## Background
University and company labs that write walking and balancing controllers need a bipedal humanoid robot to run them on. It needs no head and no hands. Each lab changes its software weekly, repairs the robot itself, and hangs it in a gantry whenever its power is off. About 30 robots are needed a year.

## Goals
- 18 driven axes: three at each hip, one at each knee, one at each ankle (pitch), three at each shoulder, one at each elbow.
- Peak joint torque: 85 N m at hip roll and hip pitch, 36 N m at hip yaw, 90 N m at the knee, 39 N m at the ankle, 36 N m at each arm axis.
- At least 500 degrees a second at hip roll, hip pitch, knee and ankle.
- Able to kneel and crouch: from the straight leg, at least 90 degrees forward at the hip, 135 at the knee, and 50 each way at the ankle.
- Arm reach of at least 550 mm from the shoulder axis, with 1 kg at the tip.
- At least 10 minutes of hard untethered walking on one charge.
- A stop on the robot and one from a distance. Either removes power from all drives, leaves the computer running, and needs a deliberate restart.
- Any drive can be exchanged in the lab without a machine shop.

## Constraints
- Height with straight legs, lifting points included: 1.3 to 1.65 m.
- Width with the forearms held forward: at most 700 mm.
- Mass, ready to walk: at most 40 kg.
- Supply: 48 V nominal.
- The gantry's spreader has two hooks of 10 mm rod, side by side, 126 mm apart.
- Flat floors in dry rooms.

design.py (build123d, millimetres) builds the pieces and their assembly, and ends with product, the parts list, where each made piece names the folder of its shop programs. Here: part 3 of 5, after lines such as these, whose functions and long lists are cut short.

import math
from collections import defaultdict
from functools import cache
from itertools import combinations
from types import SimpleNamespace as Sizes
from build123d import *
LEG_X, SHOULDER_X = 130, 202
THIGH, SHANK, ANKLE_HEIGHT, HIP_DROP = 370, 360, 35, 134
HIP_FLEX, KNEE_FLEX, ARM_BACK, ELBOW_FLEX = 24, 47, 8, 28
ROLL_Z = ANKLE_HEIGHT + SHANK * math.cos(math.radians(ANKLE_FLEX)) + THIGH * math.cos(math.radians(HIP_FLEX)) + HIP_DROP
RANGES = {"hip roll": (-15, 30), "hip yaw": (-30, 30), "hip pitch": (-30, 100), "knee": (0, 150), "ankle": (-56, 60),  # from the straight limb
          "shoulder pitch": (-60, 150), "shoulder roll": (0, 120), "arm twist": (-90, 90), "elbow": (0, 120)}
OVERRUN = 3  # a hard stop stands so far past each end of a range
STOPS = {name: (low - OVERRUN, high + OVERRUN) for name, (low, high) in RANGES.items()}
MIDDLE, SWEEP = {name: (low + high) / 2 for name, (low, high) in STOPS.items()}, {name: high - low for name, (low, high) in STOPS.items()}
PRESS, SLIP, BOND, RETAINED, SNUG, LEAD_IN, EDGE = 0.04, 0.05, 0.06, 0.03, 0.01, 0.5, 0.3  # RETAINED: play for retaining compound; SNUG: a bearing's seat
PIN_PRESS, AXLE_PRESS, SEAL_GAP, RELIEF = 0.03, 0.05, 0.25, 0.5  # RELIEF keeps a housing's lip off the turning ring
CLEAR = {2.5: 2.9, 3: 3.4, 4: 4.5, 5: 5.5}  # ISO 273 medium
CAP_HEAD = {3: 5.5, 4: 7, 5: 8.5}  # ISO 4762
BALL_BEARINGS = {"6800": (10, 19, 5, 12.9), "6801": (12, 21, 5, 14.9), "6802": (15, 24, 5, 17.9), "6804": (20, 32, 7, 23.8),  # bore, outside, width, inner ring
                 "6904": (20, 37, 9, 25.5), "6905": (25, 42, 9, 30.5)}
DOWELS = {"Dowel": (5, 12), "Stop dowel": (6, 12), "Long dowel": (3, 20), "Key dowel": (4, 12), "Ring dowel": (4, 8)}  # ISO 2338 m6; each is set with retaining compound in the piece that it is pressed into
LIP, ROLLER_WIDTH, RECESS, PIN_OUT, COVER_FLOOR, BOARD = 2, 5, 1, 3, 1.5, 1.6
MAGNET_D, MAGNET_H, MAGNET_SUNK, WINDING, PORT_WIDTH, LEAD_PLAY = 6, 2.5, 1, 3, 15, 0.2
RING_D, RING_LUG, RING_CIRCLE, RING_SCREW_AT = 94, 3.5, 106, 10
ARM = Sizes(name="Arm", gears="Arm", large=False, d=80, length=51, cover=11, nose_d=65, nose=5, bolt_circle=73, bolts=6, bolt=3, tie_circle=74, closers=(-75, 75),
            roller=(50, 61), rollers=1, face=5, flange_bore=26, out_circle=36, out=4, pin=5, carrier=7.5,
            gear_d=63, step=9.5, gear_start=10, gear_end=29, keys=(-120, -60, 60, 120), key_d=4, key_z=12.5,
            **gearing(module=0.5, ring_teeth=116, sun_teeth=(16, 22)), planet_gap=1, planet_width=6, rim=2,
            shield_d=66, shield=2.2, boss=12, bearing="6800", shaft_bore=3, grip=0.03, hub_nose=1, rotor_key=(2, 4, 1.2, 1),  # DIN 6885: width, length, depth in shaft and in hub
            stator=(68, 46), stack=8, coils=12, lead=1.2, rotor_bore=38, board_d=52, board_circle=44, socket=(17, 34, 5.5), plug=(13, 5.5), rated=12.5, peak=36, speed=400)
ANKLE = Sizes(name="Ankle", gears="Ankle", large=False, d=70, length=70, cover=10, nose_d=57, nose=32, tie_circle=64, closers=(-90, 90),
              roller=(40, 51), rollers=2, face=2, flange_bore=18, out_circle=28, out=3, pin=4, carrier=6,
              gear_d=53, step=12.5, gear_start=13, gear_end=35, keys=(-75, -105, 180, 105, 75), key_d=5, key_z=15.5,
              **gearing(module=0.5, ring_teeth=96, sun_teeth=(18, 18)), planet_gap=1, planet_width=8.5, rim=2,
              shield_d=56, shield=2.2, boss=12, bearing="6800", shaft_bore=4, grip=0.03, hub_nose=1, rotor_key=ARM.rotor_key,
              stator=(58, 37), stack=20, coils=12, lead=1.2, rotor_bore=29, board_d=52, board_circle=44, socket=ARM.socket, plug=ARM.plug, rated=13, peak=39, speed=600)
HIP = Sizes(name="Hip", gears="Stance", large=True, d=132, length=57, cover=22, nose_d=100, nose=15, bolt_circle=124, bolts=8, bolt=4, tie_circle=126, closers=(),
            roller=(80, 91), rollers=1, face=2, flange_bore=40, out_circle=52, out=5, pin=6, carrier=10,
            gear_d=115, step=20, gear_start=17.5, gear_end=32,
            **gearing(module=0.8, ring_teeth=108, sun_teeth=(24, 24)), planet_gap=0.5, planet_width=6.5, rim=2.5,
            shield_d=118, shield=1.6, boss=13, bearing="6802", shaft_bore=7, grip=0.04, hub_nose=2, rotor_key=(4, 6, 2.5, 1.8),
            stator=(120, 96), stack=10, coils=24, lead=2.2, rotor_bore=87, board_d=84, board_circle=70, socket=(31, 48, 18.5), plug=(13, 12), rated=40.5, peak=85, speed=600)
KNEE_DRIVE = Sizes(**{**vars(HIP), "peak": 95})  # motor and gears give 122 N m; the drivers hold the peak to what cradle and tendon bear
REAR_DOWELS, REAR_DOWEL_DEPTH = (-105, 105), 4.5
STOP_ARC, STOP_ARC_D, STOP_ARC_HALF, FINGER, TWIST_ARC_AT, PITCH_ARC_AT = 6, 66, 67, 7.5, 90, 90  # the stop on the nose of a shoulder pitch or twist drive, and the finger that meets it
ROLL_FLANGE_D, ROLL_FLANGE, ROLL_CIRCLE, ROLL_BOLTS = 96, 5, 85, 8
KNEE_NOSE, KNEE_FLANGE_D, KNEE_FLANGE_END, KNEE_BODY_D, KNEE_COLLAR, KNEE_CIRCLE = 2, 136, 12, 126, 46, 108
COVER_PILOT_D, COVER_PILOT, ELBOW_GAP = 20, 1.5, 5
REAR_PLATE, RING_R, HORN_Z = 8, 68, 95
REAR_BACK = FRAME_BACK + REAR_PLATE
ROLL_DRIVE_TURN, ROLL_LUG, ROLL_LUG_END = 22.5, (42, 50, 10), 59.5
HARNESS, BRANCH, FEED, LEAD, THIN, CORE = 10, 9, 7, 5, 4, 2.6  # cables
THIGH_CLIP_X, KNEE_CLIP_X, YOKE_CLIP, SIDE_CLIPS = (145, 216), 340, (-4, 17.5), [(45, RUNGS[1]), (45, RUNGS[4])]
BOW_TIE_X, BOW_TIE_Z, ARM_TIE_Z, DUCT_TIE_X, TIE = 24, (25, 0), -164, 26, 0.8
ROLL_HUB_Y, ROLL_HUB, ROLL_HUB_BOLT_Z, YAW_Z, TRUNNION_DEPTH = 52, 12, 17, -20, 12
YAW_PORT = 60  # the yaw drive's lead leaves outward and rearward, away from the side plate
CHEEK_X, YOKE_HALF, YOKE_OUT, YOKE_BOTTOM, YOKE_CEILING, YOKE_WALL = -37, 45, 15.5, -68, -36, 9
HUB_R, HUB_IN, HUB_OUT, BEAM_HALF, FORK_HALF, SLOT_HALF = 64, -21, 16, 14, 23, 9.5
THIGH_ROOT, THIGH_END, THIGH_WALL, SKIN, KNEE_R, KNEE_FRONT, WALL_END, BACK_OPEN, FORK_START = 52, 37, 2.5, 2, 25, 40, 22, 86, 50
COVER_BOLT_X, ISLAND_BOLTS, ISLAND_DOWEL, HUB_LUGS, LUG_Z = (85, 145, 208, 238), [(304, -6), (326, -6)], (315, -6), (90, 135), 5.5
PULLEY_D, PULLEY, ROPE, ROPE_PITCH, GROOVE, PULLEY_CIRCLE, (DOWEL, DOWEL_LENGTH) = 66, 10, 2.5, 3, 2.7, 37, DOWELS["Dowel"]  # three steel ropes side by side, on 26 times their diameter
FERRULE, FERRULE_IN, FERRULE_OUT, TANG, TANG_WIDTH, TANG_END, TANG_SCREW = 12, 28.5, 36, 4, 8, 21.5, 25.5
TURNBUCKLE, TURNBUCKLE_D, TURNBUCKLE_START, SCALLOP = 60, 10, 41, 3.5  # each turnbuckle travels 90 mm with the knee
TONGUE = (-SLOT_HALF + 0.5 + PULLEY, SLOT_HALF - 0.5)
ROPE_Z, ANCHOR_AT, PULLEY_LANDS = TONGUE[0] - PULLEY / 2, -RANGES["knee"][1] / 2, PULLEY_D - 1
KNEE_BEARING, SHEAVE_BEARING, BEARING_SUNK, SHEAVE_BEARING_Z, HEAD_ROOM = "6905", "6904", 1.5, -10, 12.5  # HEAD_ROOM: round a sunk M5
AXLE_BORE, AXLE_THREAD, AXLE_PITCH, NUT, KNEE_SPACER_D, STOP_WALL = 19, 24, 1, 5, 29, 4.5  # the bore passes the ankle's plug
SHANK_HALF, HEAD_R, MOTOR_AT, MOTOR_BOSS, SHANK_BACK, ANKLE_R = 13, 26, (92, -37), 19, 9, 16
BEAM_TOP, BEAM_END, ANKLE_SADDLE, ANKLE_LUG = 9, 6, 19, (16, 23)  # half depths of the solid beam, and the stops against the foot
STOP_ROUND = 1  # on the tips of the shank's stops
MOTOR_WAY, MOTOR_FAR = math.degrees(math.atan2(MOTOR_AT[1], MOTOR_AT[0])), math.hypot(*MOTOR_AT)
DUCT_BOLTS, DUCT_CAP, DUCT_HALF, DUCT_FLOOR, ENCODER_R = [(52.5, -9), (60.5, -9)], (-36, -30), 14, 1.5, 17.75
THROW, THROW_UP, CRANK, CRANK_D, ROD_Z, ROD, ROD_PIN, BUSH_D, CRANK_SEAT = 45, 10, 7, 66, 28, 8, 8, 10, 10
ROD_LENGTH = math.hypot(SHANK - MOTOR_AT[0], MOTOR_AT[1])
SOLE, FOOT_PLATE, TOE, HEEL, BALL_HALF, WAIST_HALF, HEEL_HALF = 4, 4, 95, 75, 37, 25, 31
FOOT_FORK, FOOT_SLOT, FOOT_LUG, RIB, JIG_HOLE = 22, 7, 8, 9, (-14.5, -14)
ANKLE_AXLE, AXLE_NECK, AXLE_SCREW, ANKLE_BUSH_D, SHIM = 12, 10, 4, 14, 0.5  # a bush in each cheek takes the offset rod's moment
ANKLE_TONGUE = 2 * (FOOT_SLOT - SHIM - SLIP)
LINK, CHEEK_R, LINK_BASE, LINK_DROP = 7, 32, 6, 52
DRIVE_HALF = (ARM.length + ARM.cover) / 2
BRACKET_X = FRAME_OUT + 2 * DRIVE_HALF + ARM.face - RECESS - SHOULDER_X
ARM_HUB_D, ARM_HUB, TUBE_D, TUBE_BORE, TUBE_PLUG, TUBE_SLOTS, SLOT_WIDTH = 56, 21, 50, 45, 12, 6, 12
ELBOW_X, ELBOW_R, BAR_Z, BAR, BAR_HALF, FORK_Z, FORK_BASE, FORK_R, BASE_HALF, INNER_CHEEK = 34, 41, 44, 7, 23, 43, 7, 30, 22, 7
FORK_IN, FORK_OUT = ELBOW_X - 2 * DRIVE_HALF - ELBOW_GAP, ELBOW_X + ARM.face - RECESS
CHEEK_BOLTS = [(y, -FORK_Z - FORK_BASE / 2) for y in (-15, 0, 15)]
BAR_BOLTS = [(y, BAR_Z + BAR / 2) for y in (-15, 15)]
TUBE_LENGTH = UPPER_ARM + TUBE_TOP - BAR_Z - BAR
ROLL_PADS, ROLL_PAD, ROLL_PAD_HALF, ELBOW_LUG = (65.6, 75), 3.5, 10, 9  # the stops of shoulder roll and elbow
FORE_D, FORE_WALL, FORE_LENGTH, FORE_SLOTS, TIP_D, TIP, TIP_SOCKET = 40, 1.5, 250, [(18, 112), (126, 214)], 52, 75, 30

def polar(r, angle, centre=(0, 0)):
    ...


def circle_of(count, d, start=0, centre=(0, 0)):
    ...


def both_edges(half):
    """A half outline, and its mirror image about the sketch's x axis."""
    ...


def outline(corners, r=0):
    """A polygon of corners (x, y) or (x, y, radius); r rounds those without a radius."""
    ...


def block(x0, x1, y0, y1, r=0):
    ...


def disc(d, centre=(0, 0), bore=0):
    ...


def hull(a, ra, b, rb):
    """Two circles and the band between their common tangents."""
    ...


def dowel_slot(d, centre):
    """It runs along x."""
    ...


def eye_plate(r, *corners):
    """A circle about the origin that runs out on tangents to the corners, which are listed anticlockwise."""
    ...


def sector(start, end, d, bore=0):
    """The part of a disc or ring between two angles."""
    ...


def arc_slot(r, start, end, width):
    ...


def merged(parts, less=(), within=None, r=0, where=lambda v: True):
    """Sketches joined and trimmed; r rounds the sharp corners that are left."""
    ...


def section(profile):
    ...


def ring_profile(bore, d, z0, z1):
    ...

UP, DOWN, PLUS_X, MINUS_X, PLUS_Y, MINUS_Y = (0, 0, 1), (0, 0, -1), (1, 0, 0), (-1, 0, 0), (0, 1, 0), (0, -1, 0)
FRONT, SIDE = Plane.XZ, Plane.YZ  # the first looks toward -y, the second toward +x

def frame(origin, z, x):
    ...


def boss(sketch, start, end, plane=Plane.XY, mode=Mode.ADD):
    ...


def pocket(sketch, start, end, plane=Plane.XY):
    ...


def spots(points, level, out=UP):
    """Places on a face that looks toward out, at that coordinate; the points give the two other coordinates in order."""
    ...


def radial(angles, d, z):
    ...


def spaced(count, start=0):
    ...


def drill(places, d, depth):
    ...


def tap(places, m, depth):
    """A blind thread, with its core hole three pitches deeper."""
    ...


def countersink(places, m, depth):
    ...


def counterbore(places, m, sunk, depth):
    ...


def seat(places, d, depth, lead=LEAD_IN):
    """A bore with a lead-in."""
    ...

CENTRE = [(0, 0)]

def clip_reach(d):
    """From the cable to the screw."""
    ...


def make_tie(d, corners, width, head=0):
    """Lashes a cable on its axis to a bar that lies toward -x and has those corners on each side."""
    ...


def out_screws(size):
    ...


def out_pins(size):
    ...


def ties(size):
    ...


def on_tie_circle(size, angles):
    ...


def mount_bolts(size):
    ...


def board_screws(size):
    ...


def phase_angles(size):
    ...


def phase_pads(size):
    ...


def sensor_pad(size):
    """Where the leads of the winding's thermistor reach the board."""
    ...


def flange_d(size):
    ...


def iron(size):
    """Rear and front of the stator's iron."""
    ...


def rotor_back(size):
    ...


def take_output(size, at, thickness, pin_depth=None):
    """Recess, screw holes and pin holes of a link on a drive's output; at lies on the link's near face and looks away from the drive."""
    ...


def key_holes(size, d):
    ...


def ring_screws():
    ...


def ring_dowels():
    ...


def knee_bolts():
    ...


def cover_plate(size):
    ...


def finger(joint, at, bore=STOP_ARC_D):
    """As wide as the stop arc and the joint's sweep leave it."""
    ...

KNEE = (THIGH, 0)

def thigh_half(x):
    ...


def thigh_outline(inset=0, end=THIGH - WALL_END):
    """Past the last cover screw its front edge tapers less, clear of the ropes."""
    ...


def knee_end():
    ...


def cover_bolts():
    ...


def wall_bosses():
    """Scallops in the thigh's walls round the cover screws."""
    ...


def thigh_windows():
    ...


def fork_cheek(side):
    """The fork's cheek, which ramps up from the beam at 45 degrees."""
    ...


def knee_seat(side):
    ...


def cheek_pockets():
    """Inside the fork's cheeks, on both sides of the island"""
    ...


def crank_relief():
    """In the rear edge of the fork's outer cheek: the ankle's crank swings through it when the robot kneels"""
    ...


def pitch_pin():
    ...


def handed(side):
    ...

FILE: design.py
@cache
def make_thigh(side="left"):
    floor, island = SKIN - BEAM_HALF, hull(ISLAND_BOLTS[0], 7, ISLAND_BOLTS[1], 7)
    with BuildPart() as thigh:
        boss(merged([thigh_outline(), knee_end()]), -BEAM_HALF, SLOT_HALF)
        boss(disc(2 * HUB_R), HUB_IN, -BEAM_HALF)
        add(fork_cheek(-1))
        stop = outline([(THIGH - FORK_START + 4, 1.5 - KNEE_FRONT), (THIGH - WALL_END, STOP_WALL - KNEE_FRONT), (THIGH - WALL_END, -KNEE_FRONT)])  # the front wall's end stops the straight knee
        room = merged([thigh_outline(THIGH_WALL, THIGH - WALL_END + 20)], [*wall_bosses(), stop], r=6.5, where=lambda v: HUB_R < v.X < THIGH - FORK_START)
        pocket(merged([room, block(THIGH - WALL_END, THIGH + 30, -45, 45), block(THIGH - BACK_OPEN, THIGH, 15, 50)], [island]), -SLOT_HALF, SLOT_HALF)
        pocket(merged([room], within=block(-HUB_R, THIGH - BACK_OPEN, -HUB_R, HUB_R), r=6.5, where=lambda v: v.X > THIGH - BACK_OPEN - 0.1), floor, -SLOT_HALF)
        pocket(cheek_pockets(), floor, -SLOT_HALF)
        pocket(disc(2 * (HUB_R - THIGH_WALL)), -BEAM_HALF, floor)
        pocket(merged([disc(2 * (HUB_R - THIGH_WALL), bore=HIP.out_circle + 18)], [hull((0, 0), 7, polar(HUB_R, MIDDLE["hip pitch"]), 7)], r=6.5), HUB_IN + 3, floor)
        boss(disc(HIP.out_circle - HEAD_ROOM), -BEAM_HALF, SHEAVE_BEARING_Z)
        pocket(thigh_windows(), -BEAM_HALF, SLOT_HALF)
        take_output(HIP, Pos(0, 0, HUB_IN), LINK)
        _, bearing, width, _ = BALL_BEARINGS[SHEAVE_BEARING]
        seat(spots(CENTRE, SHEAVE_BEARING_Z), bearing + SNUG, width + 0.2, EDGE)
        drill(spots(CENTRE, HUB_IN, DOWN), bearing - 3, LINK)
        drill(spots([pitch_pin()], HUB_IN, DOWN), DOWELS["Stop dowel"][0], LINK)
        knee_seat(-1)
        tap(spots(cover_bolts(), SLOT_HALF), 3, 6.5)
        tap(spots(ISLAND_BOLTS, SLOT_HALF), 4, 9)
        drill(spots([ISLAND_DOWEL], SLOT_HALF), DOWEL, 8)
        drill(radial(HUB_LUGS, 2 * HUB_R, LUG_Z), CLEAR[3], THIGH_WALL + 1)
        handed(side)
    return thigh.part


@cache
def make_thigh_cover(side="left"):
    inner = 2 * (HUB_R - THIGH_WALL)
    with BuildPart() as cover:
        boss(merged([thigh_outline(), knee_end()]), SLOT_HALF, BEAM_HALF)
        boss(disc(2 * HUB_R), BEAM_HALF, HUB_OUT)
        add(fork_cheek(1))
        pocket(crank_relief(), BEAM_HALF, FORK_HALF)
        bays = zip([HUB_R + 4, *[x + 4 for x in THIGH_CLIP_X]], [*[x - 4 for x in THIGH_CLIP_X], THIGH - BACK_OPEN + 2])  # the ribs between them take the clips' screws
        pocket(merged([outline(both_edges([(x, thigh_half(x) - 8.5) for x in bay]), 6.5) for bay in bays]), SLOT_HALF, BEAM_HALF - SKIN)
        pocket(cheek_pockets(), SLOT_HALF, BEAM_HALF - SKIN)
        pocket(thigh_windows(), SLOT_HALF, BEAM_HALF)
        boss(merged([Rot(0, 0, a) * block(0, HUB_R, -7, 7) for a in HUB_LUGS], within=disc(inner - 0.1, bore=inner - 14)), LUG_Z - 4, SLOT_HALF)
        seat(spots(CENTRE, HUB_OUT), HIP.nose_d, KNEE_NOSE + 0.2)
        drill(spots(CENTRE, HUB_OUT), HIP.nose_d - 6, HUB_OUT - SLOT_HALF)
        countersink(spots(knee_bolts(), SLOT_HALF, DOWN), HIP.bolt, HUB_OUT - SLOT_HALF)
        knee_seat(1)
        countersink(spots(cover_bolts(), BEAM_HALF), 3, BEAM_HALF - SLOT_HALF)
        counterbore(spots(ISLAND_BOLTS, FORK_HALF), 4, FORK_HALF - BEAM_HALF, FORK_HALF - SLOT_HALF)
        drill(spots([ISLAND_DOWEL], BEAM_HALF), DOWEL, BEAM_HALF - SLOT_HALF)
        drill(radial(HUB_LUGS, inner, LUG_Z), 3, 8)
        drill(spots([(x, clip_reach(BRANCH)) for x in THIGH_CLIP_X], BEAM_HALF), 3, BEAM_HALF - SLOT_HALF)
        tap(spots([(KNEE_CLIP_X, clip_reach(BRANCH))], FORK_HALF), 3, 7)
        handed(side)
    return cover.part


def pulley_screws(turn=0):
    return [polar(PULLEY_CIRCLE / 2, turn + a) for a in (30, 150, 210, 330)]


def pulley_dowels(turn=0):
    return circle_of(2, PULLEY_CIRCLE, turn + 90)


def pulley_profile():
    return ring_profile(BALL_BEARINGS[KNEE_BEARING][0] + SNUG, PULLEY_D + ROPE - 1, 0, PULLEY)


def rope_levels(middle=PULLEY / 2):
    return middle - ROPE_PITCH, middle, middle + ROPE_PITCH


def ferrule_outlines(play=0):
    """Its sleeve, and the tang that is screwed down."""
    return (block(FERRULE_IN - play, FERRULE_OUT + 100 * play, -FERRULE / 2 - play, FERRULE / 2 + play, 2.1),
            block(TANG_END - play, FERRULE_IN + 3, -TANG_WIDTH / 2 - play, TANG_WIDTH / 2 + play, 2.1))


@cache
def make_pulley():
    """The same at hip and knee: three hard-anodised rope grooves, and a notch whose walls take the ferrule's pull"""
    sleeve, tang = ferrule_outlines(SLIP)
    with BuildPart() as pulley:
        revolve(section(pulley_profile()), Axis.Z)
        with BuildSketch(Plane.XZ):
            with Locations(*[((PULLEY_D + ROPE + GROOVE) / 2, z) for z in rope_levels()]):
                SlotCenterToCenter(2 * ROPE, GROOVE)
        revolve(axis=Axis.Z, mode=Mode.SUBTRACT)
        pocket(disc(2 * PULLEY_D, bore=PULLEY_LANDS), *rope_levels()[::2])
        drill(spots(circle_of(6, 49)[1:], PULLEY), 10, PULLEY)
        pocket(sleeve, 0, PULLEY)
        pocket(tang, PULLEY - TANG, PULLEY)
        drill(spots([(TANG_SCREW, 0)], PULLEY), 3, PULLEY)
        countersink(spots(pulley_screws(), PULLEY), 4, PULLEY)
        drill(spots(pulley_dowels()[:1], PULLEY), DOWEL, PULLEY)
        pocket(Rot(0, 0, -90) * dowel_slot(DOWEL, (PULLEY_CIRCLE / 2, 0)), 0, PULLEY)  # radial: both dowels carry the torque, and only one locates
    return pulley.part


def make_ferrule():
    """Swaged onto the three steel ropes by their maker, over five rope diameters, and proof-loaded"""
    sleeve, tang = ferrule_outlines()
    with BuildPart() as ferrule:
        boss(sleeve, 0, PULLEY)
        boss(tang, PULLEY - TANG, PULLEY)
        with Locations(*[(0, 0, z) for z in rope_levels()]):
            Torus(PULLEY_D / 2, ROPE / 2, mode=Mode.SUBTRACT)
        countersink(spots([(TANG_SCREW, 0)], PULLEY), 3, TANG)
    return ferrule.part


def make_tendon():
    """Three greased ropes on each pulley, joined in each run by a turnbuckle that is set to 700 N through the thigh's windows.
    A wearing part: it is changed after 500,000 strides, or sooner if the knee's encoder finds it 1 degree slacker than when it was set"""
    with BuildPart() as tendon:
        for side, stop in zip((-1, 1), STOPS["knee"]):
            start = TURNBUCKLE_START + abs(math.radians(KNEE_FLEX - stop)) * PULLEY_D / 2
            boss(disc(TURNBUCKLE_D, (side * PULLEY_D / 2, 0)), start, start + TURNBUCKLE, SIDE)
        boss(merged([disc(ROPE, (y * PULLEY_D / 2, z)) for y in (-1, 1) for z in rope_levels(0)]), 0, THIGH, SIDE)
        for x, turn in ((0, 90), (THIGH, -90)):
            with BuildSketch(Plane((x, 0, 0), x_dir=(*polar(1, turn), 0), z_dir=(*polar(1, turn - 90), 0))):
                with Locations(*[(PULLEY_D / 2, z) for z in rope_levels(0)]):
                    Circle(ROPE / 2)
            revolve(axis=Axis((x, 0, 0), UP), revolution_arc=180)
    return tendon.part


KNEE_DRIVE_Z = HUB_OUT - KNEE_NOSE
SHEAVE_HUB, SHEAVE_TURN = KNEE_DRIVE_Z - HIP.face - TONGUE[0], 90
SHEAVE_JOURNAL = KNEE_DRIVE_Z - HIP.face - SHEAVE_BEARING_Z


def sheave_hub_profile():
    pilot, (journal, _, width, _), body = BALL_BEARINGS[KNEE_BEARING][0] - SLIP, BALL_BEARINGS[SHEAVE_BEARING], PULLEY_CIRCLE + 9
    return [(14, -1.5), (HIP.flange_bore - SLIP, -1.5, LEAD_IN), (HIP.flange_bore - SLIP, 0), (66, 0), (66, LINK), (body, LINK), (body, SHEAVE_HUB), (pilot, SHEAVE_HUB),
            (pilot, SHEAVE_JOURNAL, LEAD_IN), (journal + SNUG / 2, SHEAVE_JOURNAL), (journal + SNUG / 2, SHEAVE_JOURNAL + width, LEAD_IN), (14, SHEAVE_JOURNAL + width)]

@cache
def make_sheave_hub():
    """Carries the upper pulley between the knee drive's output and a ball bearing in the thigh"""
    with BuildPart() as hub:
        revolve(section(sheave_hub_profile()), Axis.Z)
        pocket(merged([disc(HEAD_ROOM, c) for c in out_screws(HIP)]), LINK, SHEAVE_HUB)
        countersink(spots(out_screws(HIP), LINK), HIP.out, LINK)
        drill(spots(out_pins(HIP), 0, DOWN), HIP.pin, LINK)
        drill(spots(pulley_screws(SHEAVE_TURN), SHEAVE_HUB), 4, SHEAVE_HUB + 1.5)
        drill(spots(pulley_dowels(SHEAVE_TURN), SHEAVE_HUB), DOWEL, 7)
    return hub.part


KNEE_RACE = FORK_HALF - BEARING_SUNK


def knee_axle_profile():
    d, _, _, race = BALL_BEARINGS[KNEE_BEARING]
    end, neck = -KNEE_RACE - NUT - 0.5, AXLE_THREAD - 1.4
    return [(AXLE_BORE, KNEE_RACE + 3, 1), (race - 0.5, KNEE_RACE + 3), (race - 0.5, KNEE_RACE), (d - SNUG, KNEE_RACE), (d - SNUG, 0.4 - KNEE_RACE, 0.2),
            (neck, 0.4 - KNEE_RACE), (neck, -1.1 - KNEE_RACE), (AXLE_THREAD, -1.1 - KNEE_RACE, 0), (AXLE_THREAD, end, 0.7), (AXLE_BORE, end, 1)]


@cache
def make_knee_axle():
    """A sliding fit, drawn out by hand; its nut, M24 x 1, clamps inner rings, spacers, pulley and shank. Hollow for the ankle's cable."""
    with BuildPart() as axle:
        revolve(section(knee_axle_profile()), Axis.Z)
    return axle.part


def knee_spacer_profile():
    d, _, width, _ = BALL_BEARINGS[KNEE_BEARING]
    return ring_profile(d + SLIP, KNEE_SPACER_D, TONGUE[1], KNEE_RACE - width)


@cache
def make_knee_spacer():
    """Between the shank and each inner ring, so that the nut clamps them all"""
    with BuildPart() as spacer:
        revolve(section(knee_spacer_profile()), Axis.Z)
    return spacer.part


def make_knee_nut():
    d = BALL_BEARINGS[KNEE_BEARING][3] - 0.5
    with BuildPart() as nut:
        revolve(section(ring_profile(AXLE_THREAD, d, 0, NUT)), Axis.Z)
        pocket(merged([Rot(0, 0, a) * block(d / 2 - 1.3, d, -2, 2) for a in spaced(4)]), 0, NUT)
    return nut.part


def make_encoder_ring():
    """Its rim is centred by the knee bearing's seat, and held there with retaining compound."""
    d, inner, outer = BALL_BEARINGS[KNEE_BEARING][1] - SLIP, 2 * ENCODER_R - 3.5, 2 * ENCODER_R + 3.5
    with BuildPart() as ring:
        revolve(section([(outer, 0), (d, 0), (d, BEARING_SUNK + 0.5), (outer, BEARING_SUNK + 0.5), (outer, BEARING_SUNK + 4.5), (inner, BEARING_SUNK + 4.5), (inner, 1), (outer, 1)]), Axis.Z)
    return ring.part


def clear_of_thigh(gap=0):
    """Where the shank may be wider than the fork's slot. Its edge lies on the thigh's rear edge when the knee is folded to its stop."""
    edge = [(x - THIGH, thigh_half(x) + gap) for x in (0, THIGH + 200)]
    return Rot(0, 0, -STOPS["knee"][1]) * outline([*edge, (200, 400), (-THIGH, 400)])


def shank_beam():
    way = math.degrees(math.atan2(-MOTOR_AT[1], SHANK - MOTOR_AT[0]))
    return Pos(*MOTOR_AT) * Rot(0, 0, way) * outline(both_edges([(0, BEAM_TOP), (ROD_LENGTH, BEAM_END)]))


def ankle_end():
    """The tongue with its two flats, which meet the foot's saddle toe down and toe up."""
    near, far = ANKLE_LUG
    corners = (ANKLE_SADDLE, near, 0), (ANKLE_SADDLE, far, STOP_ROUND), (ANKLE_SADDLE - 6, far + 3, 0)
    rear, front = [[(*polar(math.hypot(x, y), way * math.degrees(math.atan2(y, x)) - angle), r) for x, y, r in corners]
                   for angle, way in zip(STOPS["ankle"], (1, -1))]
    return Pos(SHANK, 0) * eye_plate(ANKLE_R, *rear, (-42, 42 * MOTOR_AT[1] / (SHANK - MOTOR_AT[0])), *front[::-1])


ANKLE_SCREW_AT = -STOPS["ankle"][0]
ANKLE_KEYS = [MOTOR_WAY + 180 + a for a in ANKLE.keys[:3]]  # the other leg uses the last three


@cache
def make_shank(side="left"):
    ring_r, ankle = ANKLE.d / 2, (SHANK, 0)
    upper = merged([hull((0, 0), HEAD_R, MOTOR_AT, ring_r)], within=block(-50, 200, -90, SHANK_BACK))
    lug = Rot(0, 0, -STOPS["knee"][0]) * outline([(-WALL_END, 0), (-WALL_END, -KNEE_FRONT, STOP_ROUND), (8 - WALL_END, -KNEE_FRONT), (20, -HEAD_R), (0, 0)])  # meets the thigh's front wall
    shape = merged([upper, disc(2 * HEAD_R), disc(ANKLE.d, MOTOR_AT), shank_beam(), ankle_end()], r=14, where=lambda v: MOTOR_AT[0] + 15 < v.X < SHANK - 26 or 0 < v.X < HEAD_R)
    with BuildPart() as shank:
        boss(merged([shape, lug], r=4.2, where=lambda v: 0 < v.X < 10 and v.Y < -HEAD_R), -SHANK_HALF, SHANK_HALF)
        slim = merged([block(-50, 120, -90, 50)], [clear_of_thigh()])
        pocket(merged([slim, disc(2 * FERRULE_OUT + 3)]), -SHANK_HALF, TONGUE[0])
        pocket(slim, TONGUE[1], SHANK_HALF)
        heel = Pos(*ankle) * Rot(0, 0, 90 - STOPS["ankle"][0]) * block(0, 80, -30, ANKLE_R + 1)  # the foot's cheeks, toe down
        for s in (-1, 1):
            pocket(merged([disc(120, ankle)], [merged([shank_beam()], [disc(2 * (ANKLE_R + 6), ankle), heel])]), s * ANKLE_TONGUE / 2, s * SHANK_HALF)
        seat(spots([ankle], ANKLE_TONGUE / 2), ANKLE_AXLE, ANKLE_TONGUE, EDGE)
        drill([Pos(*ankle) * s for s in radial([ANKLE_SCREW_AT], 2 * ANKLE_SADDLE, 0)], AXLE_SCREW, ANKLE_SADDLE)
        boss(disc(ANKLE.d, MOTOR_AT), SHANK_HALF, MOTOR_BOSS)
        seat(spots([MOTOR_AT], -SHANK_HALF, DOWN), ANKLE.nose_d, SHANK_HALF + MOTOR_BOSS)
        tap(spots(circle_of(4, ANKLE.tie_circle, MOTOR_WAY + 45, MOTOR_AT), -SHANK_HALF, DOWN), 3, 10.5)
        drill([Pos(*MOTOR_AT) * s for s in radial(ANKLE_KEYS, ANKLE.d + 2, MOTOR_BOSS - ANKLE.key_z)], ANKLE.key_d, 9)  # pull dowels key the gear ring to the shank
        seat(spots(CENTRE, TONGUE[1]), BALL_BEARINGS[KNEE_BEARING][0] + SNUG, TONGUE[1] - TONGUE[0])
        drill(spots(pulley_screws(ANCHOR_AT), TONGUE[1]), 4, TONGUE[1] - TONGUE[0])
        drill(spots(pulley_dowels(ANCHOR_AT), TONGUE[1]), DOWEL, TONGUE[1] - TONGUE[0])
        tap([Rot(0, 0, MOTOR_WAY) * s for s in spots(DUCT_BOLTS, -SHANK_HALF, DOWN)], 3, 6)
        handed(side)
    return shank.part


@cache
def make_duct(side="left"):
    """An open channel over the ankle's cable. Its spigot lines the knee axle and centres the encoder's head; x points at the drive."""
    (outer, rim), back, start = DUCT_CAP, MOTOR_BOSS - ANKLE.length - ANKLE.cover, 42
    foot = DUCT_BOLTS[0][0] - (CAP_HEAD[3] + 1) / 2 - DUCT_FLOOR  # a whole wall stands beside the first screw's well
    barrel = disc(ANKLE.d + 1, (MOTOR_FAR, 0))
    with BuildPart() as duct:
        boss(outline([(start, back, 9), (90, back), (90, -SHANK_HALF), (foot, -SHANK_HALF), (foot, -FORK_HALF - 2), (start - 10, rim), (start - 10, outer), (start, outer, 6)]), -DUCT_HALF, DUCT_HALF, FRONT)
        boss(hull((0, 0), ENCODER_R + 4, (start - 6, 0), DUCT_HALF - 0.5), outer, rim)
        boss(disc(AXLE_BORE - 0.2), rim, -KNEE_RACE)
        pocket(barrel, back, 0)
        pocket(merged([block(20, 90, -20, 20)], [Rot(0, 0, -MOTOR_WAY) * clear_of_thigh(1)]), -FORK_HALF - 1, 0)
        pocket(merged([disc(AXLE_BORE - 5), block(-AXLE_BORE / 2 - 2, 90, -4, 4)]), outer + DUCT_FLOOR, 0)
        pocket(outline([(start + 2, back + 2, 7), (90, back + 2), (90, rim), (start - 6, rim), (start - 6, outer + DUCT_FLOOR), (start + 2, outer + DUCT_FLOOR, 7)]), -4, 4, FRONT)
        pocket(merged([block(DUCT_TIE_X - 1.6, DUCT_TIE_X + 1.6, y * THIN / 2, y * (THIN / 2 + 1.4)) for y in (-1, 1)]), outer, rim)
        pocket(block(-ENCODER_R - 2.6, -ENCODER_R + 2.6, -4.1, 4.1), rim - 1, rim)
        counterbore(spots(DUCT_BOLTS, back, DOWN), 3, -back - SHANK_HALF - 7, -back - SHANK_HALF)
        handed(side)
    return duct.part


def make_duct_tie():
    return make_tie(THIN, [(-THIN / 2 - DUCT_FLOOR, THIN / 2)], 2.5)


def make_encoder_head():
    with BuildPart() as head:
        boss(block(-ENCODER_R - 2.5, -ENCODER_R + 2.5, -4, 4), DUCT_CAP[1] - 1, DUCT_CAP[1] + 2)
    return head.part


@cache
def make_crank():
    with BuildPart() as crank:
        boss(hull((0, 0), CRANK_D / 2, (THROW, 0), CRANK_SEAT), 0, CRANK)
        take_output(ANKLE, Location(), CRANK)
        drill(spots([(THROW, 0)], CRANK), CRANK_SEAT, CRANK)
        drill(spots(CENTRE, CRANK), 14, CRANK)
        pocket(arc_slot(27, 45, 315, 7), 0, CRANK - 2)
    return crank.part


@cache
def make_rod():
    ends = [(0, 0), (ROD_LENGTH, 0)]
    with BuildPart() as rod:
        boss(merged([*[disc(18, c) for c in ends], block(0, ROD_LENGTH, -5.5, 5.5)], r=12), 0, ROD)
        for c in ends:
            seat(spots([c], ROD), BUSH_D, ROD)
    return rod.part


CLIP_GROOVE, CLIP = 6, 0.7  # DIN 6799 6


def rod_pin_profile(seat_d, seat_length, collar):
    d, clip, end = ROD_PIN - SLIP, collar + ROD + 0.15, collar + ROD + 2.2
    return [(0, -seat_length), (seat_d + PIN_PRESS, -seat_length), (seat_d + PIN_PRESS, 0), (seat_d + 4, 0), (seat_d + 4, collar), (d, collar), (d, clip, 0),
            (CLIP_GROOVE, clip), (CLIP_GROOVE, clip + CLIP + 0.05), (d, clip + CLIP + 0.05, 0), (d, end), (0, end)]


WASHER = 5.3, 15, 1.2  # ISO 7093 M5
CRANK_PIN_SIZES = CRANK_SEAT, CRANK - 0.5, ROD_Z - (MOTOR_BOSS + ANKLE.face - RECESS + CRANK)
HEEL_PIN_SIZES = ROD_PIN, 2 * FOOT_FORK, ROD_Z - FOOT_FORK  # through both lugs


@cache
def make_rod_pin(sizes):
    with BuildPart() as pin:
        revolve(section(rod_pin_profile(*sizes)), Axis.Z)
        if sizes == CRANK_PIN_SIZES:
            tap(spots(CENTRE, -sizes[1], DOWN), 5, 7.6)  # a screw from behind draws its collar onto the crank
    return pin.part


def make_clip():
    with BuildPart() as clip:
        boss(merged([disc(12, bore=CLIP_GROOVE)], [outline([(1.5, -2.6), (7, -3.4), (7, 3.4), (1.5, 2.6)])]), 0, CLIP)
    return clip.part


def foot_outline():
    return outline(both_edges([(-TOE, 20, 14), (-TOE + 24, BALL_HALF + 2, 24), (-34, BALL_HALF, 30), (4, WAIST_HALF - 2, 50), (50, HEEL_HALF + 3, 22), (HEEL, 16, 16)]))


HEEL_PIN, RIB_START = polar(THROW, THROW_UP), -32


@cache
def make_foot():
    """The origin is on the ankle axis; x runs rearward."""
    under = SOLE - ANKLE_HEIGHT
    top = under + FOOT_PLATE
    with BuildPart() as foot:
        boss(foot_outline(), under, top)
        end, saddle = HEEL_PIN[0] + FOOT_LUG, -ANKLE_SADDLE
        boss(merged([block(-TOE, 0, -RIB / 2, RIB / 2), block(-ANKLE_R, end, -FOOT_FORK, FOOT_FORK)], r=5.5, where=lambda v: abs(v.X + ANKLE_R) < 0.1 and abs(v.Y) < RIB), top, saddle)
        pocket(outline([(-TOE, top + 2), (RIB_START, saddle), (-TOE, saddle)]), -RIB, RIB, FRONT)
        boss(merged([hull((0, 0), ANKLE_R, HEEL_PIN, FOOT_LUG), outline([(-ANKLE_R, 0), (-ANKLE_R, saddle), (end, saddle), (end, HEEL_PIN[1])])]), -FOOT_FORK, FOOT_FORK, FRONT)
        pocket(block(-40, HEEL, -FOOT_SLOT, FOOT_SLOT), saddle, 30)
        pocket(block(-12, ANKLE_LUG[1] - 3, 5 - FOOT_FORK, FOOT_FORK - 5, 5.5), under, saddle - 5)
        pocket(block(ANKLE_LUG[1] + 2, HEEL, FOOT_LUG - FOOT_FORK, FOOT_FORK - FOOT_LUG, 5.5), top, 30)
        drill(spots(CENTRE, FOOT_FORK, PLUS_Y), ANKLE_BUSH_D, 2 * FOOT_FORK)
        drill(spots([HEEL_PIN], FOOT_FORK, PLUS_Y), ROD_PIN, 2 * FOOT_FORK)
        drill(spots([JIG_HOLE], -ANKLE_R, MINUS_X), 5, 6)  # for the pin of the zeroing jig
    return foot.part


@cache
def make_sole():
    with BuildPart() as sole:
        boss(foot_outline(), 0, SOLE)
    return sole.part


def ankle_axle_profile():
    """Two journals, and between them a seat that is pressed into the shank's tongue, where a set screw stands in its neck."""
    tight, neck = ANKLE_AXLE + AXLE_PRESS, AXLE_SCREW / 2 + 0.1
    half = [(AXLE_NECK, neck), (tight, neck, 0), (tight, ANKLE_TONGUE / 2 - LEAD_IN), (ANKLE_AXLE, ANKLE_TONGUE / 2), (ANKLE_AXLE, FOOT_FORK, LEAD_IN), (0, FOOT_FORK)]
    return [*[(d, -z, *edge) for d, z, *edge in half[::-1]], *half]


@cache
def make_ankle_axle():
    with BuildPart() as axle:
        revolve(section(ankle_axle_profile()), Axis.Z)
    return axle.part


# ---- Arm

BRACKET_OUTPUT = frame((BRACKET_X, 0, 0), PLUS_X, UP)


def roll_bolts():
    return circle_of(ROLL_BOLTS, ROLL_CIRCLE, 180 / ROLL_BOLTS)


@cache
def make_shoulder_bracket(side="left"):
    """On the pitch output; x runs outward and z forward along the roll axis."""
    plate, base, half = DRIVE_HALF - ARM.nose, BRACKET_X + LINK, 34
    with BuildPart() as bracket:
        boss(merged([eye_plate(ROLL_FLANGE_D / 2, (base, half), (base, -half)), block(BRACKET_X, base, -half, half)]), plate, DRIVE_HALF)
        boss(eye_plate(CHEEK_R - 1, (half, plate), (-half, plate)) & block(-50, 50, -50, plate), BRACKET_X, base, SIDE)
        take_output(ARM, BRACKET_OUTPUT, LINK)
        seat(spots(CENTRE, plate, DOWN), ARM.nose_d, ARM.nose)
        drill(spots(roll_bolts(), DRIVE_HALF), CLEAR[ARM.bolt], ARM.nose)
        with BuildSketch(Plane.XY.offset(plate)):
            with PolarLocations(0, ROLL_BOLTS):
                SlotArc(Edge.make_circle(40, start_angle=-9, end_angle=9), 4.4)
        extrude(amount=ARM.nose, mode=Mode.SUBTRACT)
        low, high = STOPS["shoulder roll"][0] - 90 - ROLL_PAD_HALF, STOPS["shoulder roll"][1] - 90 + ROLL_PAD_HALF
        boss(merged([sector(a, a + 15, ROLL_PADS[1], ROLL_PADS[0]) for a in (low - 15, high)]), DRIVE_HALF, DRIVE_HALF + ROLL_PAD)
        boss(finger("shoulder pitch", 90 + MIDDLE["shoulder pitch"]), BRACKET_X - FINGER, BRACKET_X, SIDE)
        handed(side)
    return bracket.part


LINK_FACE = DRIVE_HALF + ARM.face - RECESS


@cache
def make_shoulder_link():
    """On the roll output; x runs down the arm and z forward."""
    front, end = LINK_FACE + LINK, LINK_DROP + LINK_BASE
    with BuildPart() as link:
        boss(merged([disc(2 * CHEEK_R), block(0, end, -CHEEK_R, CHEEK_R)]), LINK_FACE, front)
        boss(merged([disc(ARM.d), block(-CHEEK_R, CHEEK_R, 0, front)], r=8.5, where=lambda v: 0 < v.Y < LINK_FACE), LINK_DROP, end, SIDE)
        take_output(ARM, Pos(0, 0, LINK_FACE), LINK, RECESS + PIN_OUT + 0.5)
        drill(spots(CENTRE, front), 14, LINK)
        bays = [merged([disc(80, bore=60)], within=block(0, 60, y, y + 25), r=2.2) for y in (-27, 2)] + [block(45, 54, y, y + 25, 2.2) for y in (-27, 2)]
        pocket(merged(bays), front - 1.5, front)
        drill(spots(CENTRE, end, PLUS_X), COVER_PILOT_D, LINK_BASE)
        drill(spots(circle_of(4, 48), end, PLUS_X), 19, LINK_BASE)
        drill(spots(ties(ARM), end, PLUS_X), CLEAR[3], LINK_BASE)
        drill(spots(on_tie_circle(ARM, [a - 90 for a in REAR_DOWELS]), end, PLUS_X), DOWELS["Long dowel"][0], LINK_BASE)
        pocket(merged([hull(polar(ARM.tie_circle / 2, a - 90), 3.5, polar(ARM.d / 2 + 4, a - 90), 3.5) for a in ARM.closers]), LINK_DROP, end, SIDE)
        boss(sector(-ROLL_PAD_HALF, ROLL_PAD_HALF, ROLL_PADS[1] - 4, ROLL_PADS[0]), LINK_FACE - ROLL_PAD, LINK_FACE)
    return link.part


HUB_SCREW_Z = (LINK + ARM_HUB) / 2


def arm_hub_profile():
    pilot = flange_d(ARM) + 0.1
    return [(14, RECESS), (pilot, RECESS), (pilot, 0, 0), (ARM_HUB_D + 1, 0, 0), (ARM_HUB_D + 1, ARM_HUB, LEAD_IN), (TUBE_D, ARM_HUB, LEAD_IN), (TUBE_D, LINK), (14, LINK)]


@cache
def make_arm_hub():
    """An ear on its inner side carries the finger of the twist's stop"""
    with BuildPart() as hub:
        revolve(section(arm_hub_profile()), Axis.Z)
        boss(merged([disc(ARM_HUB_D + 1, bore=ARM_HUB_D - 1), finger("arm twist", 180, ARM_HUB_D)], r=4.2, where=lambda v: math.hypot(v.X, v.Y) < STOP_ARC_D / 2), 0, LINK)
        boss(finger("arm twist", 180), -FINGER, 0)
        countersink(spots(out_screws(ARM), LINK), ARM.out, LINK)
        drill(spots(out_pins(ARM), LINK), ARM.pin, LINK)
        drill(radial(spaced(TUBE_SLOTS, 30), ARM_HUB_D + 1, HUB_SCREW_Z), CLEAR[3], 5)
    return hub.part


def upper_tube_profile():
    neck = ARM_HUB - LINK
    return [(TUBE_D - 10, 0), (TUBE_D - SLIP, 0, LEAD_IN), (TUBE_D - SLIP, TUBE_LENGTH), (TUBE_BORE, TUBE_LENGTH, LEAD_IN), (TUBE_BORE, neck), (TUBE_D - 10, neck)]


@cache
def make_upper_tube():
    with BuildPart() as tube:
        revolve(section(upper_tube_profile()), Axis.Z)
        for a in spaced(TUBE_SLOTS):
            pocket(hull((0, 26), SLOT_WIDTH / 2, (0, TUBE_LENGTH - 22), SLOT_WIDTH / 2), 15, TUBE_D, SIDE.rotated((0, 0, a)))
        drill(radial(spaced(TUBE_SLOTS, 30), TUBE_D, HUB_SCREW_Z - LINK), 3, 6)
        drill(radial(spaced(TUBE_SLOTS, 30), TUBE_D, TUBE_LENGTH - TUBE_PLUG / 2), CLEAR[3], 4)
    return tube.part


def make_cable_tie():
    """Lashes the elbow's lead to a bar of the upper arm tube"""
    corners = [polar(d / 2, 180 / TUBE_SLOTS - math.degrees(math.asin(SLOT_WIDTH / d)), (-(TUBE_D + LEAD) / 2, 0)) for d in (TUBE_D, TUBE_BORE)]
    return make_tie(LEAD, corners, 2.5)


@cache
def make_elbow_bracket(side="left"):
    """The origin is on the elbow axis; x runs outward. The fork's base stops at the lug when the arm is straight, and at the cheek's flank when it is folded."""
    cheek, top = ELBOW_X - ARM.nose, BAR_Z + BAR
    lug = Rot(0, 0, -STOPS["elbow"][0]) * block(BASE_HALF, BASE_HALF + ELBOW_LUG, 1 - FORK_Z - FORK_BASE, -18)
    with BuildPart() as bracket:
        boss(merged([eye_plate(ELBOW_R, (BAR_HALF, BAR_Z), (-BAR_HALF, BAR_Z)), block(-BAR_HALF, BAR_HALF, BAR_Z, top), lug], r=3.2,
                    where=lambda v: abs(v.Y - BAR_Z) < 0.1 or v.Y < 0 and math.hypot(v.X, v.Y) < ELBOW_R + 0.1), cheek, ELBOW_X, SIDE)
        boss(block(FORK_IN + 2, ELBOW_X, -BAR_HALF, BAR_HALF), BAR_Z, top)
        boss(disc(TUBE_BORE - SLIP), top, top + TUBE_PLUG)
        drill(spots(CENTRE, top + TUBE_PLUG), TUBE_BORE - 11, TUBE_PLUG + BAR)
        seat(spots(CENTRE, cheek, MINUS_X), ARM.nose_d, ARM.nose)
        drill(spots(mount_bolts(ARM), ELBOW_X, PLUS_X), CLEAR[ARM.bolt], ARM.nose)
        tap(spots(BAR_BOLTS, ELBOW_X, PLUS_X), 3, 9.5)
        drill(radial(spaced(TUBE_SLOTS, 30), TUBE_BORE, top + TUBE_PLUG / 2), 3, 7)
        handed(side)
    return bracket.part


FORK_OUTPUT = frame((FORK_OUT, 0, 0), PLUS_X, DOWN)
FORE_TOP = -FORK_Z - FORK_BASE


def fork_side():
    return merged([eye_plate(FORK_R, (-BASE_HALF, -FORK_Z), (BASE_HALF, -FORK_Z)), block(-BASE_HALF, BASE_HALF, FORE_TOP, -FORK_Z)])


@cache
def make_elbow_fork():
    plug = FORE_D - 2 * FORE_WALL
    with BuildPart() as fork:
        boss(fork_side(), FORK_OUT, FORK_OUT + LINK, SIDE)
        boss(block(FORK_IN, FORK_OUT, -BASE_HALF, BASE_HALF), FORE_TOP, -FORK_Z)
        boss(disc(plug - 0.3), FORE_TOP - TUBE_PLUG, FORE_TOP)
        drill(spots(CENTRE, FORE_TOP - TUBE_PLUG, DOWN), plug - 11, TUBE_PLUG + FORK_BASE - 2)
        pocket(block(24, 37, -15, 15, 3.2), FORE_TOP, FORE_TOP + 3)
        take_output(ARM, FORK_OUTPUT, LINK)
        drill(spots(CENTRE, FORK_OUT + LINK, PLUS_X), 14, LINK)
        drill(radial(spaced(4), plug, FORE_TOP - TUBE_PLUG / 2), 3, 7)
        tap(spots(CHEEK_BOLTS, FORK_IN, MINUS_X), 3, 7)
    return fork.part


@cache
def make_fork_cheek():
    _, d, width, _ = BALL_BEARINGS["6801"]
    with BuildPart() as cheek:
        boss(fork_side(), FORK_IN - INNER_CHEEK, FORK_IN, SIDE)
        seat(spots(CENTRE, FORK_IN, PLUS_X), d - SNUG, width)
        drill(spots(CENTRE, FORK_IN, PLUS_X), d - 4, INNER_CHEEK)
        pocket(block(-17, 17, 4 - FORK_Z, -15, 3.2), FORK_IN - INNER_CHEEK + 2, FORK_IN, SIDE)
        drill(spots(CHEEK_BOLTS, FORK_IN, PLUS_X), CLEAR[3], INNER_CHEEK)
    return cheek.part


@cache
def make_forearm():
    with BuildPart() as tube:
        boss(disc(FORE_D, bore=FORE_D - 2 * FORE_WALL), 0, FORE_LENGTH)
        for a in spaced(4, 45):
            slots = [hull((0, z0 + SLOT_WIDTH / 2), SLOT_WIDTH / 2, (0, z1 - SLOT_WIDTH / 2), SLOT_WIDTH / 2) for z0, z1 in FORE_SLOTS]
            pocket(merged(slots), 12, FORE_D, SIDE.rotated((0, 0, a)))
        for z in (TUBE_PLUG / 2, (FORE_SLOTS[0][1] + FORE_SLOTS[1][0]) / 2, FORE_LENGTH - TIP_SOCKET - TUBE_PLUG / 2):
            drill(radial(spaced(4), FORE_D, z), CLEAR[3], 4)
    return tube.part


def tip_section():
    """Outside and inside of the rubber tip, from its mouth."""
    r, socket = TIP_D / 2, FORE_D / 2
    return [(r, 0), (r - 0.6, 44, 40), (11, TIP, 11), (0, TIP)], [(0, TIP - 9), (6, TIP - 9, 4), (socket - 4, 44, 10), (socket - 3, TIP_SOCKET), (socket, TIP_SOCKET), (socket, 0)]


@cache
def make_tip():
    outside, inside = tip_section()
    with BuildPart() as tip:
        revolve(Plane.XZ * outline([*outside, *inside]), Axis.Z)
    return tip.part


# ---- Putting it together. Places are worked out for the left side, and turned over for the right.

places, bought = defaultdict(list), {}
bodies, joins, joints, couples, loops, drives, tools, cables, stops = defaultdict(list, trunk=[]), [], [], [], [], [], [], [], []
PELVIS = Pos(0, 0, ROLL_Z)
TURNED_OVER = Rot(180, 0, 0)


class Side:
    def __init__(self, name):
        self.name, self.sign = name, -1 if name == "right" else 1

    def named(self, word):
        return word if word == "trunk" else f"{self.name} {word}"

    def point(self, at, *p):
        x, y, z = (at * Pos(*p or (0, 0, 0))).position
        return [round(self.sign * x, 3), round(y, 3), round(z, 3)]

    def way(self, at, v=UP):
        x, y, z = (Location((0, 0, 0), at.orientation) * Pos(v)).position
        return [round(self.sign * x, 7), round(y, 7), round(z, 7)]

    def axis(self, at, v=UP):
        return [self.sign * c for c in self.way(at, v)]

    def fit(self, piece, at, body):
        x, y, z = at.position
        places[piece].append(frame((self.sign * x, y, z), self.way(at), self.way(at, PLUS_X)))
        bodies[self.named(body)].append(copy := f"{piece}-{len(places[piece])}")
        return copy

    def put(self, copies, at, travel, v=UP):
        return {"put": [copies] if isinstance(copies, str) else copies, "from": self.way(at, v), "travel": travel}

    def group(self, name, steps, at, travel, v=UP):
        return [{"group": self.named(name), "steps": steps}, self.put("@" + self.named(name), at, travel, v)]

    def screws(self, kind, m, length, at, holes, body, travel=None):
        """One step for each way that the screws come from."""
        piece, ways = f"{kind} screw M{m}x{length}", defaultdict(list)
        bought[piece] = {"bought": f"ISO{dict(Cap=4762, Button=7380, Sunk=10642, Set=4026)[kind]} M{m}x{length}"}
        for place in holes:
            ways[tuple(round(c, 6) for c in self.way(at * place))].append(self.fit(piece, at * place, body))
        return [{"put": copies, "from": list(way), "travel": travel or length + 1} for way, copies in ways.items()]

    def bearing(self, name, at, outer_body, inner_body, outer_seat, inner_seat, how="press"):
        rings = [self.fit(f"{name} outer ring", at, outer_body), self.fit(f"{name} inner ring", at, inner_body)]
        joins.extend([ring, seated, how] for ring, seated in zip(rings, (outer_seat, inner_seat)) if seated)
        return rings

    def hinge(self, name, on, moves, at, v=UP, posed=None):
        joints.append({"name": self.named(name), "type": "hinge", "on": self.named(on), "moves": self.named(moves), "at": self.point(at), "axis": self.axis(at, v)})
        if posed is not None:
            joints[-1]["range"] = [end - posed for end in RANGES[name]]

    def stop(self, name, *between):
        """The two copies that meet past each end of that joint's range."""
        low, high = next(joint["range"] for joint in joints if joint["name"] == self.named(name))
        stops.extend({"joint": self.named(name), "at": at, "between": list(between)} for at in (low - OVERRUN, high + OVERRUN))

    def cable(self, d, *runs, finish="black rubber"):
        """Each run: a body, a frame and points in it. A point (x, y, z) lies on a fair curve; (x, y, z, direction) is held."""
        through = [[self.named(body), self.point(at, *p[:3]), p[3:] and self.way(at, tuple(Vector(p[3]).normalized()))] for body, at, *points in runs for p in points]
        for before, here, after in zip([through[0], *through], through, [*through[1:], through[-1]]):
            u, v = Vector(here[1]) - Vector(before[1]), Vector(after[1]) - Vector(here[1])
            fair = u / u.length ** 2 + v / v.length ** 2 if u.length and v.length else u + v
            here[2] = here[2] or [round(c, 4) for c in fair.normalized()]
        cables.append({"d": d, "finish": finish, "through": through})

def drive(side, size, housing_kind, joint, at, out, fixed, moving, cover_kind=None, turns=None, sense=UP, ties_later=False):
    """One drive at its frame, with its output turned as out; gives its steps. Shield, bearings, sun and rotor are built aside and screwed in as one.
    The sun goes into the front bearing while a tube anvil reaches its inner ring through the empty rear seat; the rear bearing follows, pressed on both rings at once."""
    n, rotor, rear = size.name, f"{joint} rotor", at * Pos(0, 0, -size.length)
    width, turns = BALL_BEARINGS[size.bearing][2], turns or joint
    housing, flange = side.fit(housing_kind, at, fixed), side.fit(f"{n} flange", out, moving)
    shield, stator, cover = side.fit(f"{n} shield", at, fixed), side.fit(f"{n} stator", at, fixed), side.fit(cover_kind or f"{n} cover", at, fixed)
    ring, carrier, sun = side.fit(f"{size.gears} gear ring", at, fixed), side.fit(f"{size.gears} carrier", out, moving), side.fit(f"{size.gears} sun", at, rotor)
    hub, magnets = side.fit(f"{n} rotor hub", at, rotor), side.fit(f"{n} magnet ring", at, rotor)
    target = side.fit("Encoder magnet", at * Pos(0, 0, rotor_back(size)), rotor)
    on_board, kind = rear * Pos(0, 0, BOARD) * TURNED_OVER, "Large" if size.large else "Small"
    board, socket = side.fit(f"{kind} driver board", on_board, fixed), side.fit(f"{kind} socket", on_board, fixed)
    rollers = [side.bearing(f"{n} output bearing", at * Pos(0, 0, -LIP - (k + 1) * ROLLER_WIDTH), fixed, moving, housing, flange) for k in range(size.rollers)]
    front, back = [side.bearing(f"Bearing {size.bearing}", at * Pos(0, 0, -size.gear_end - z), fixed, rotor, shield, sun) for z in (width, size.boss)]
    key = side.fit(f"{kind} rotor key", at * Pos(0, 0, rotor_back(size)), rotor)
    joins.extend([[stator, housing, "glue"], [sun, hub, "press"], [key, sun, "glue"], [magnets, hub, "glue"], [target, sun, "glue"], [socket, board, "solder"]])
    coil, (x, y) = iron(size)[0] - WINDING, sensor_pad(size)
    for k, (angle, pad) in enumerate(list(zip(phase_angles(size), phase_pads(size)))[::side.sign]):  # a quarter turn of slack lets the cover come off for soldering
        r = size.stator[0] / 2 - 2.6 - size.lead / 2 - (2 - k) * (size.lead + 0.1)
        arc = [(*polar(r, angle - side.sign * back), coil - size.lead / 2) for back in (75, 45, 15)]
        side.cable(size.lead, (fixed, at, (*polar(r, angle - side.sign * 90), coil), *arc, (*pad, BOARD - size.length)), finish="copper")
    r, angle = size.stator[0] / 2 - 4, math.degrees(math.atan2(-y, x))
    side.cable(0.8, (fixed, at, *[(*polar(r, side.sign * (angle - back)), coil - drop) for back, drop in ((60, 0), (40, 0.6), (20, 0.8))], (x, -side.sign * y, BOARD - size.length)), finish=YELLOW)
    side.hinge(rotor, fixed, rotor, at, sense)
    couples.append({"follows": side.named(rotor), "drive": side.named(turns), "ratio": size.ratio, "between": [sun, carrier], "unit": True})
    loss = 0.95 if size is KNEE_DRIVE else 1
    drives.append({"joint": side.named(joint), "by": [stator, magnets], "rated": round(size.rated * loss, 1), "peak": round(size.peak * loss), "speed": size.speed, "brake": False})
    deep = size.length + 5
    cartridge = [{"put": [shield]}, side.put(front, at, 10), side.put(sun, at, 40), side.put(back, at, 20, DOWN), side.put(key, at, 6, PLUS_X),
                 *side.group(f"{joint} rotor", [{"put": [hub]}, side.put(magnets, at, 40)], at, 30, DOWN), side.put(target, at, 5, DOWN)]
    steps = [{"put": [housing]}, *[side.put(roller, at, deep, DOWN) for roller in rollers], side.put(flange, at, 20)]
    if size.large:
        dowels = fit_dowels(side, at, ring_dowels(), -size.step - RING_LUG, fixed, housing, "Ring dowel")
        steps += [side.put(side.fit("Hip clamp ring", at, fixed), at, deep, DOWN), side.put(dowels, at, deep, DOWN), side.put(ring, at, deep, DOWN),
                  *side.screws("Sunk", 3, 8, at, spots(ring_screws(), -size.step - RING_LUG, DOWN), fixed, deep), side.put(carrier, at, deep + 5, DOWN)]
    else:
        joins.append([ring, housing, "glue"])  # medium retaining compound takes up the play round the dowels, and lets go when warmed
        steps += [side.put([ring, carrier], at, deep + 5, DOWN), *(fit_flush_dowels(side, at, key_holes(ARM, ARM.d), fixed, housing, "Key dowel") if size is ARM else [])]
    steps += [*side.group(f"{joint} cartridge", cartridge, at, deep, DOWN), side.put(stator, at, 40, DOWN),
              *side.group(f"{joint} cover", [{"put": [cover]}, *side.group(f"{joint} board", [{"put": [board]}, side.put(socket, at, 15, DOWN)], at, 25),
                                             *side.screws("Button", 2.5, 6, rear, spots([(x, side.sign * y) for x, y in board_screws(size)], BOARD), fixed)], at, 12, DOWN)]
    return steps + side.screws("Cap", 3, 12 if size.large else 16, rear, spots(on_tie_circle(size, size.closers) if ties_later else ties(size), -cover_plate(size), DOWN), fixed)


def last(piece):
    return f"{piece}-{len(places[piece])}"


def output_screws(side, size, out, thickness, length, body):
    return side.screws("Sunk", size.out, length, out, spots(out_screws(size), size.face - RECESS + thickness), body)


def leg_frames():
    hip = PELVIS * Pos(LEG_X, 0, 0)
    thigh = hip * Pos(0, 0, -HIP_DROP) * Rot(-HIP_FLEX, 0, 0) * Rot(0, 90, 0)
    shank = thigh * Pos(*KNEE) * Rot(0, 0, KNEE_FLEX)
    foot = frame((shank * Pos(SHANK, 0)).position, UP, PLUS_Y)
    return Sizes(hip=hip, thigh=thigh, shank=shank, foot=foot, cradle=hip * Rot(0, 0, 90),
                 roll=hip * frame((0, REAR_BACK - HIP.nose, 0), MINUS_Y, MINUS_X) * Rot(0, 0, -ROLL_DRIVE_TURN), yaw=hip * Rot(0, 0, YAW_PORT) * frame((0, 0, YAW_Z), DOWN, PLUS_X),
                 pitch=hip * frame((CHEEK_X + HIP.nose, 0, -HIP_DROP), PLUS_X, UP), knee=thigh * Pos(0, 0, KNEE_DRIVE_Z) * TURNED_OVER,
                 duct=shank * Rot(0, 0, MOTOR_WAY), ankle=shank * Pos(*MOTOR_AT, MOTOR_BOSS) * Rot(0, 0, MOTOR_WAY + 180))


def fit_roll_drive(side):
    f = leg_frames()
    out = f.roll * Rot(0, 0, 90 + ROLL_DRIVE_TURN)
    side.hinge("hip roll", "trunk", "cradle", f.hip, MINUS_Y, 0)
    steps = side.group("hip roll drive", drive(side, HIP, "Hip housing", "hip roll", f.roll, out, "trunk", "cradle"), f.roll, 30, DOWN)
    steps += side.screws("Cap", 4, 16, f.roll, spots(mount_bolts(HIP), REAR_PLATE - HIP.nose), "trunk")
    steps += [side.put(side.fit("Roll hub", out * Pos(0, 0, HIP.face - RECESS), "cradle"), out, 10)]
    side.stop("hip roll", last("Roll hub"), last("Rear plate"))
    return steps + output_screws(side, HIP, out, ROLL_HUB, 30, "cradle")
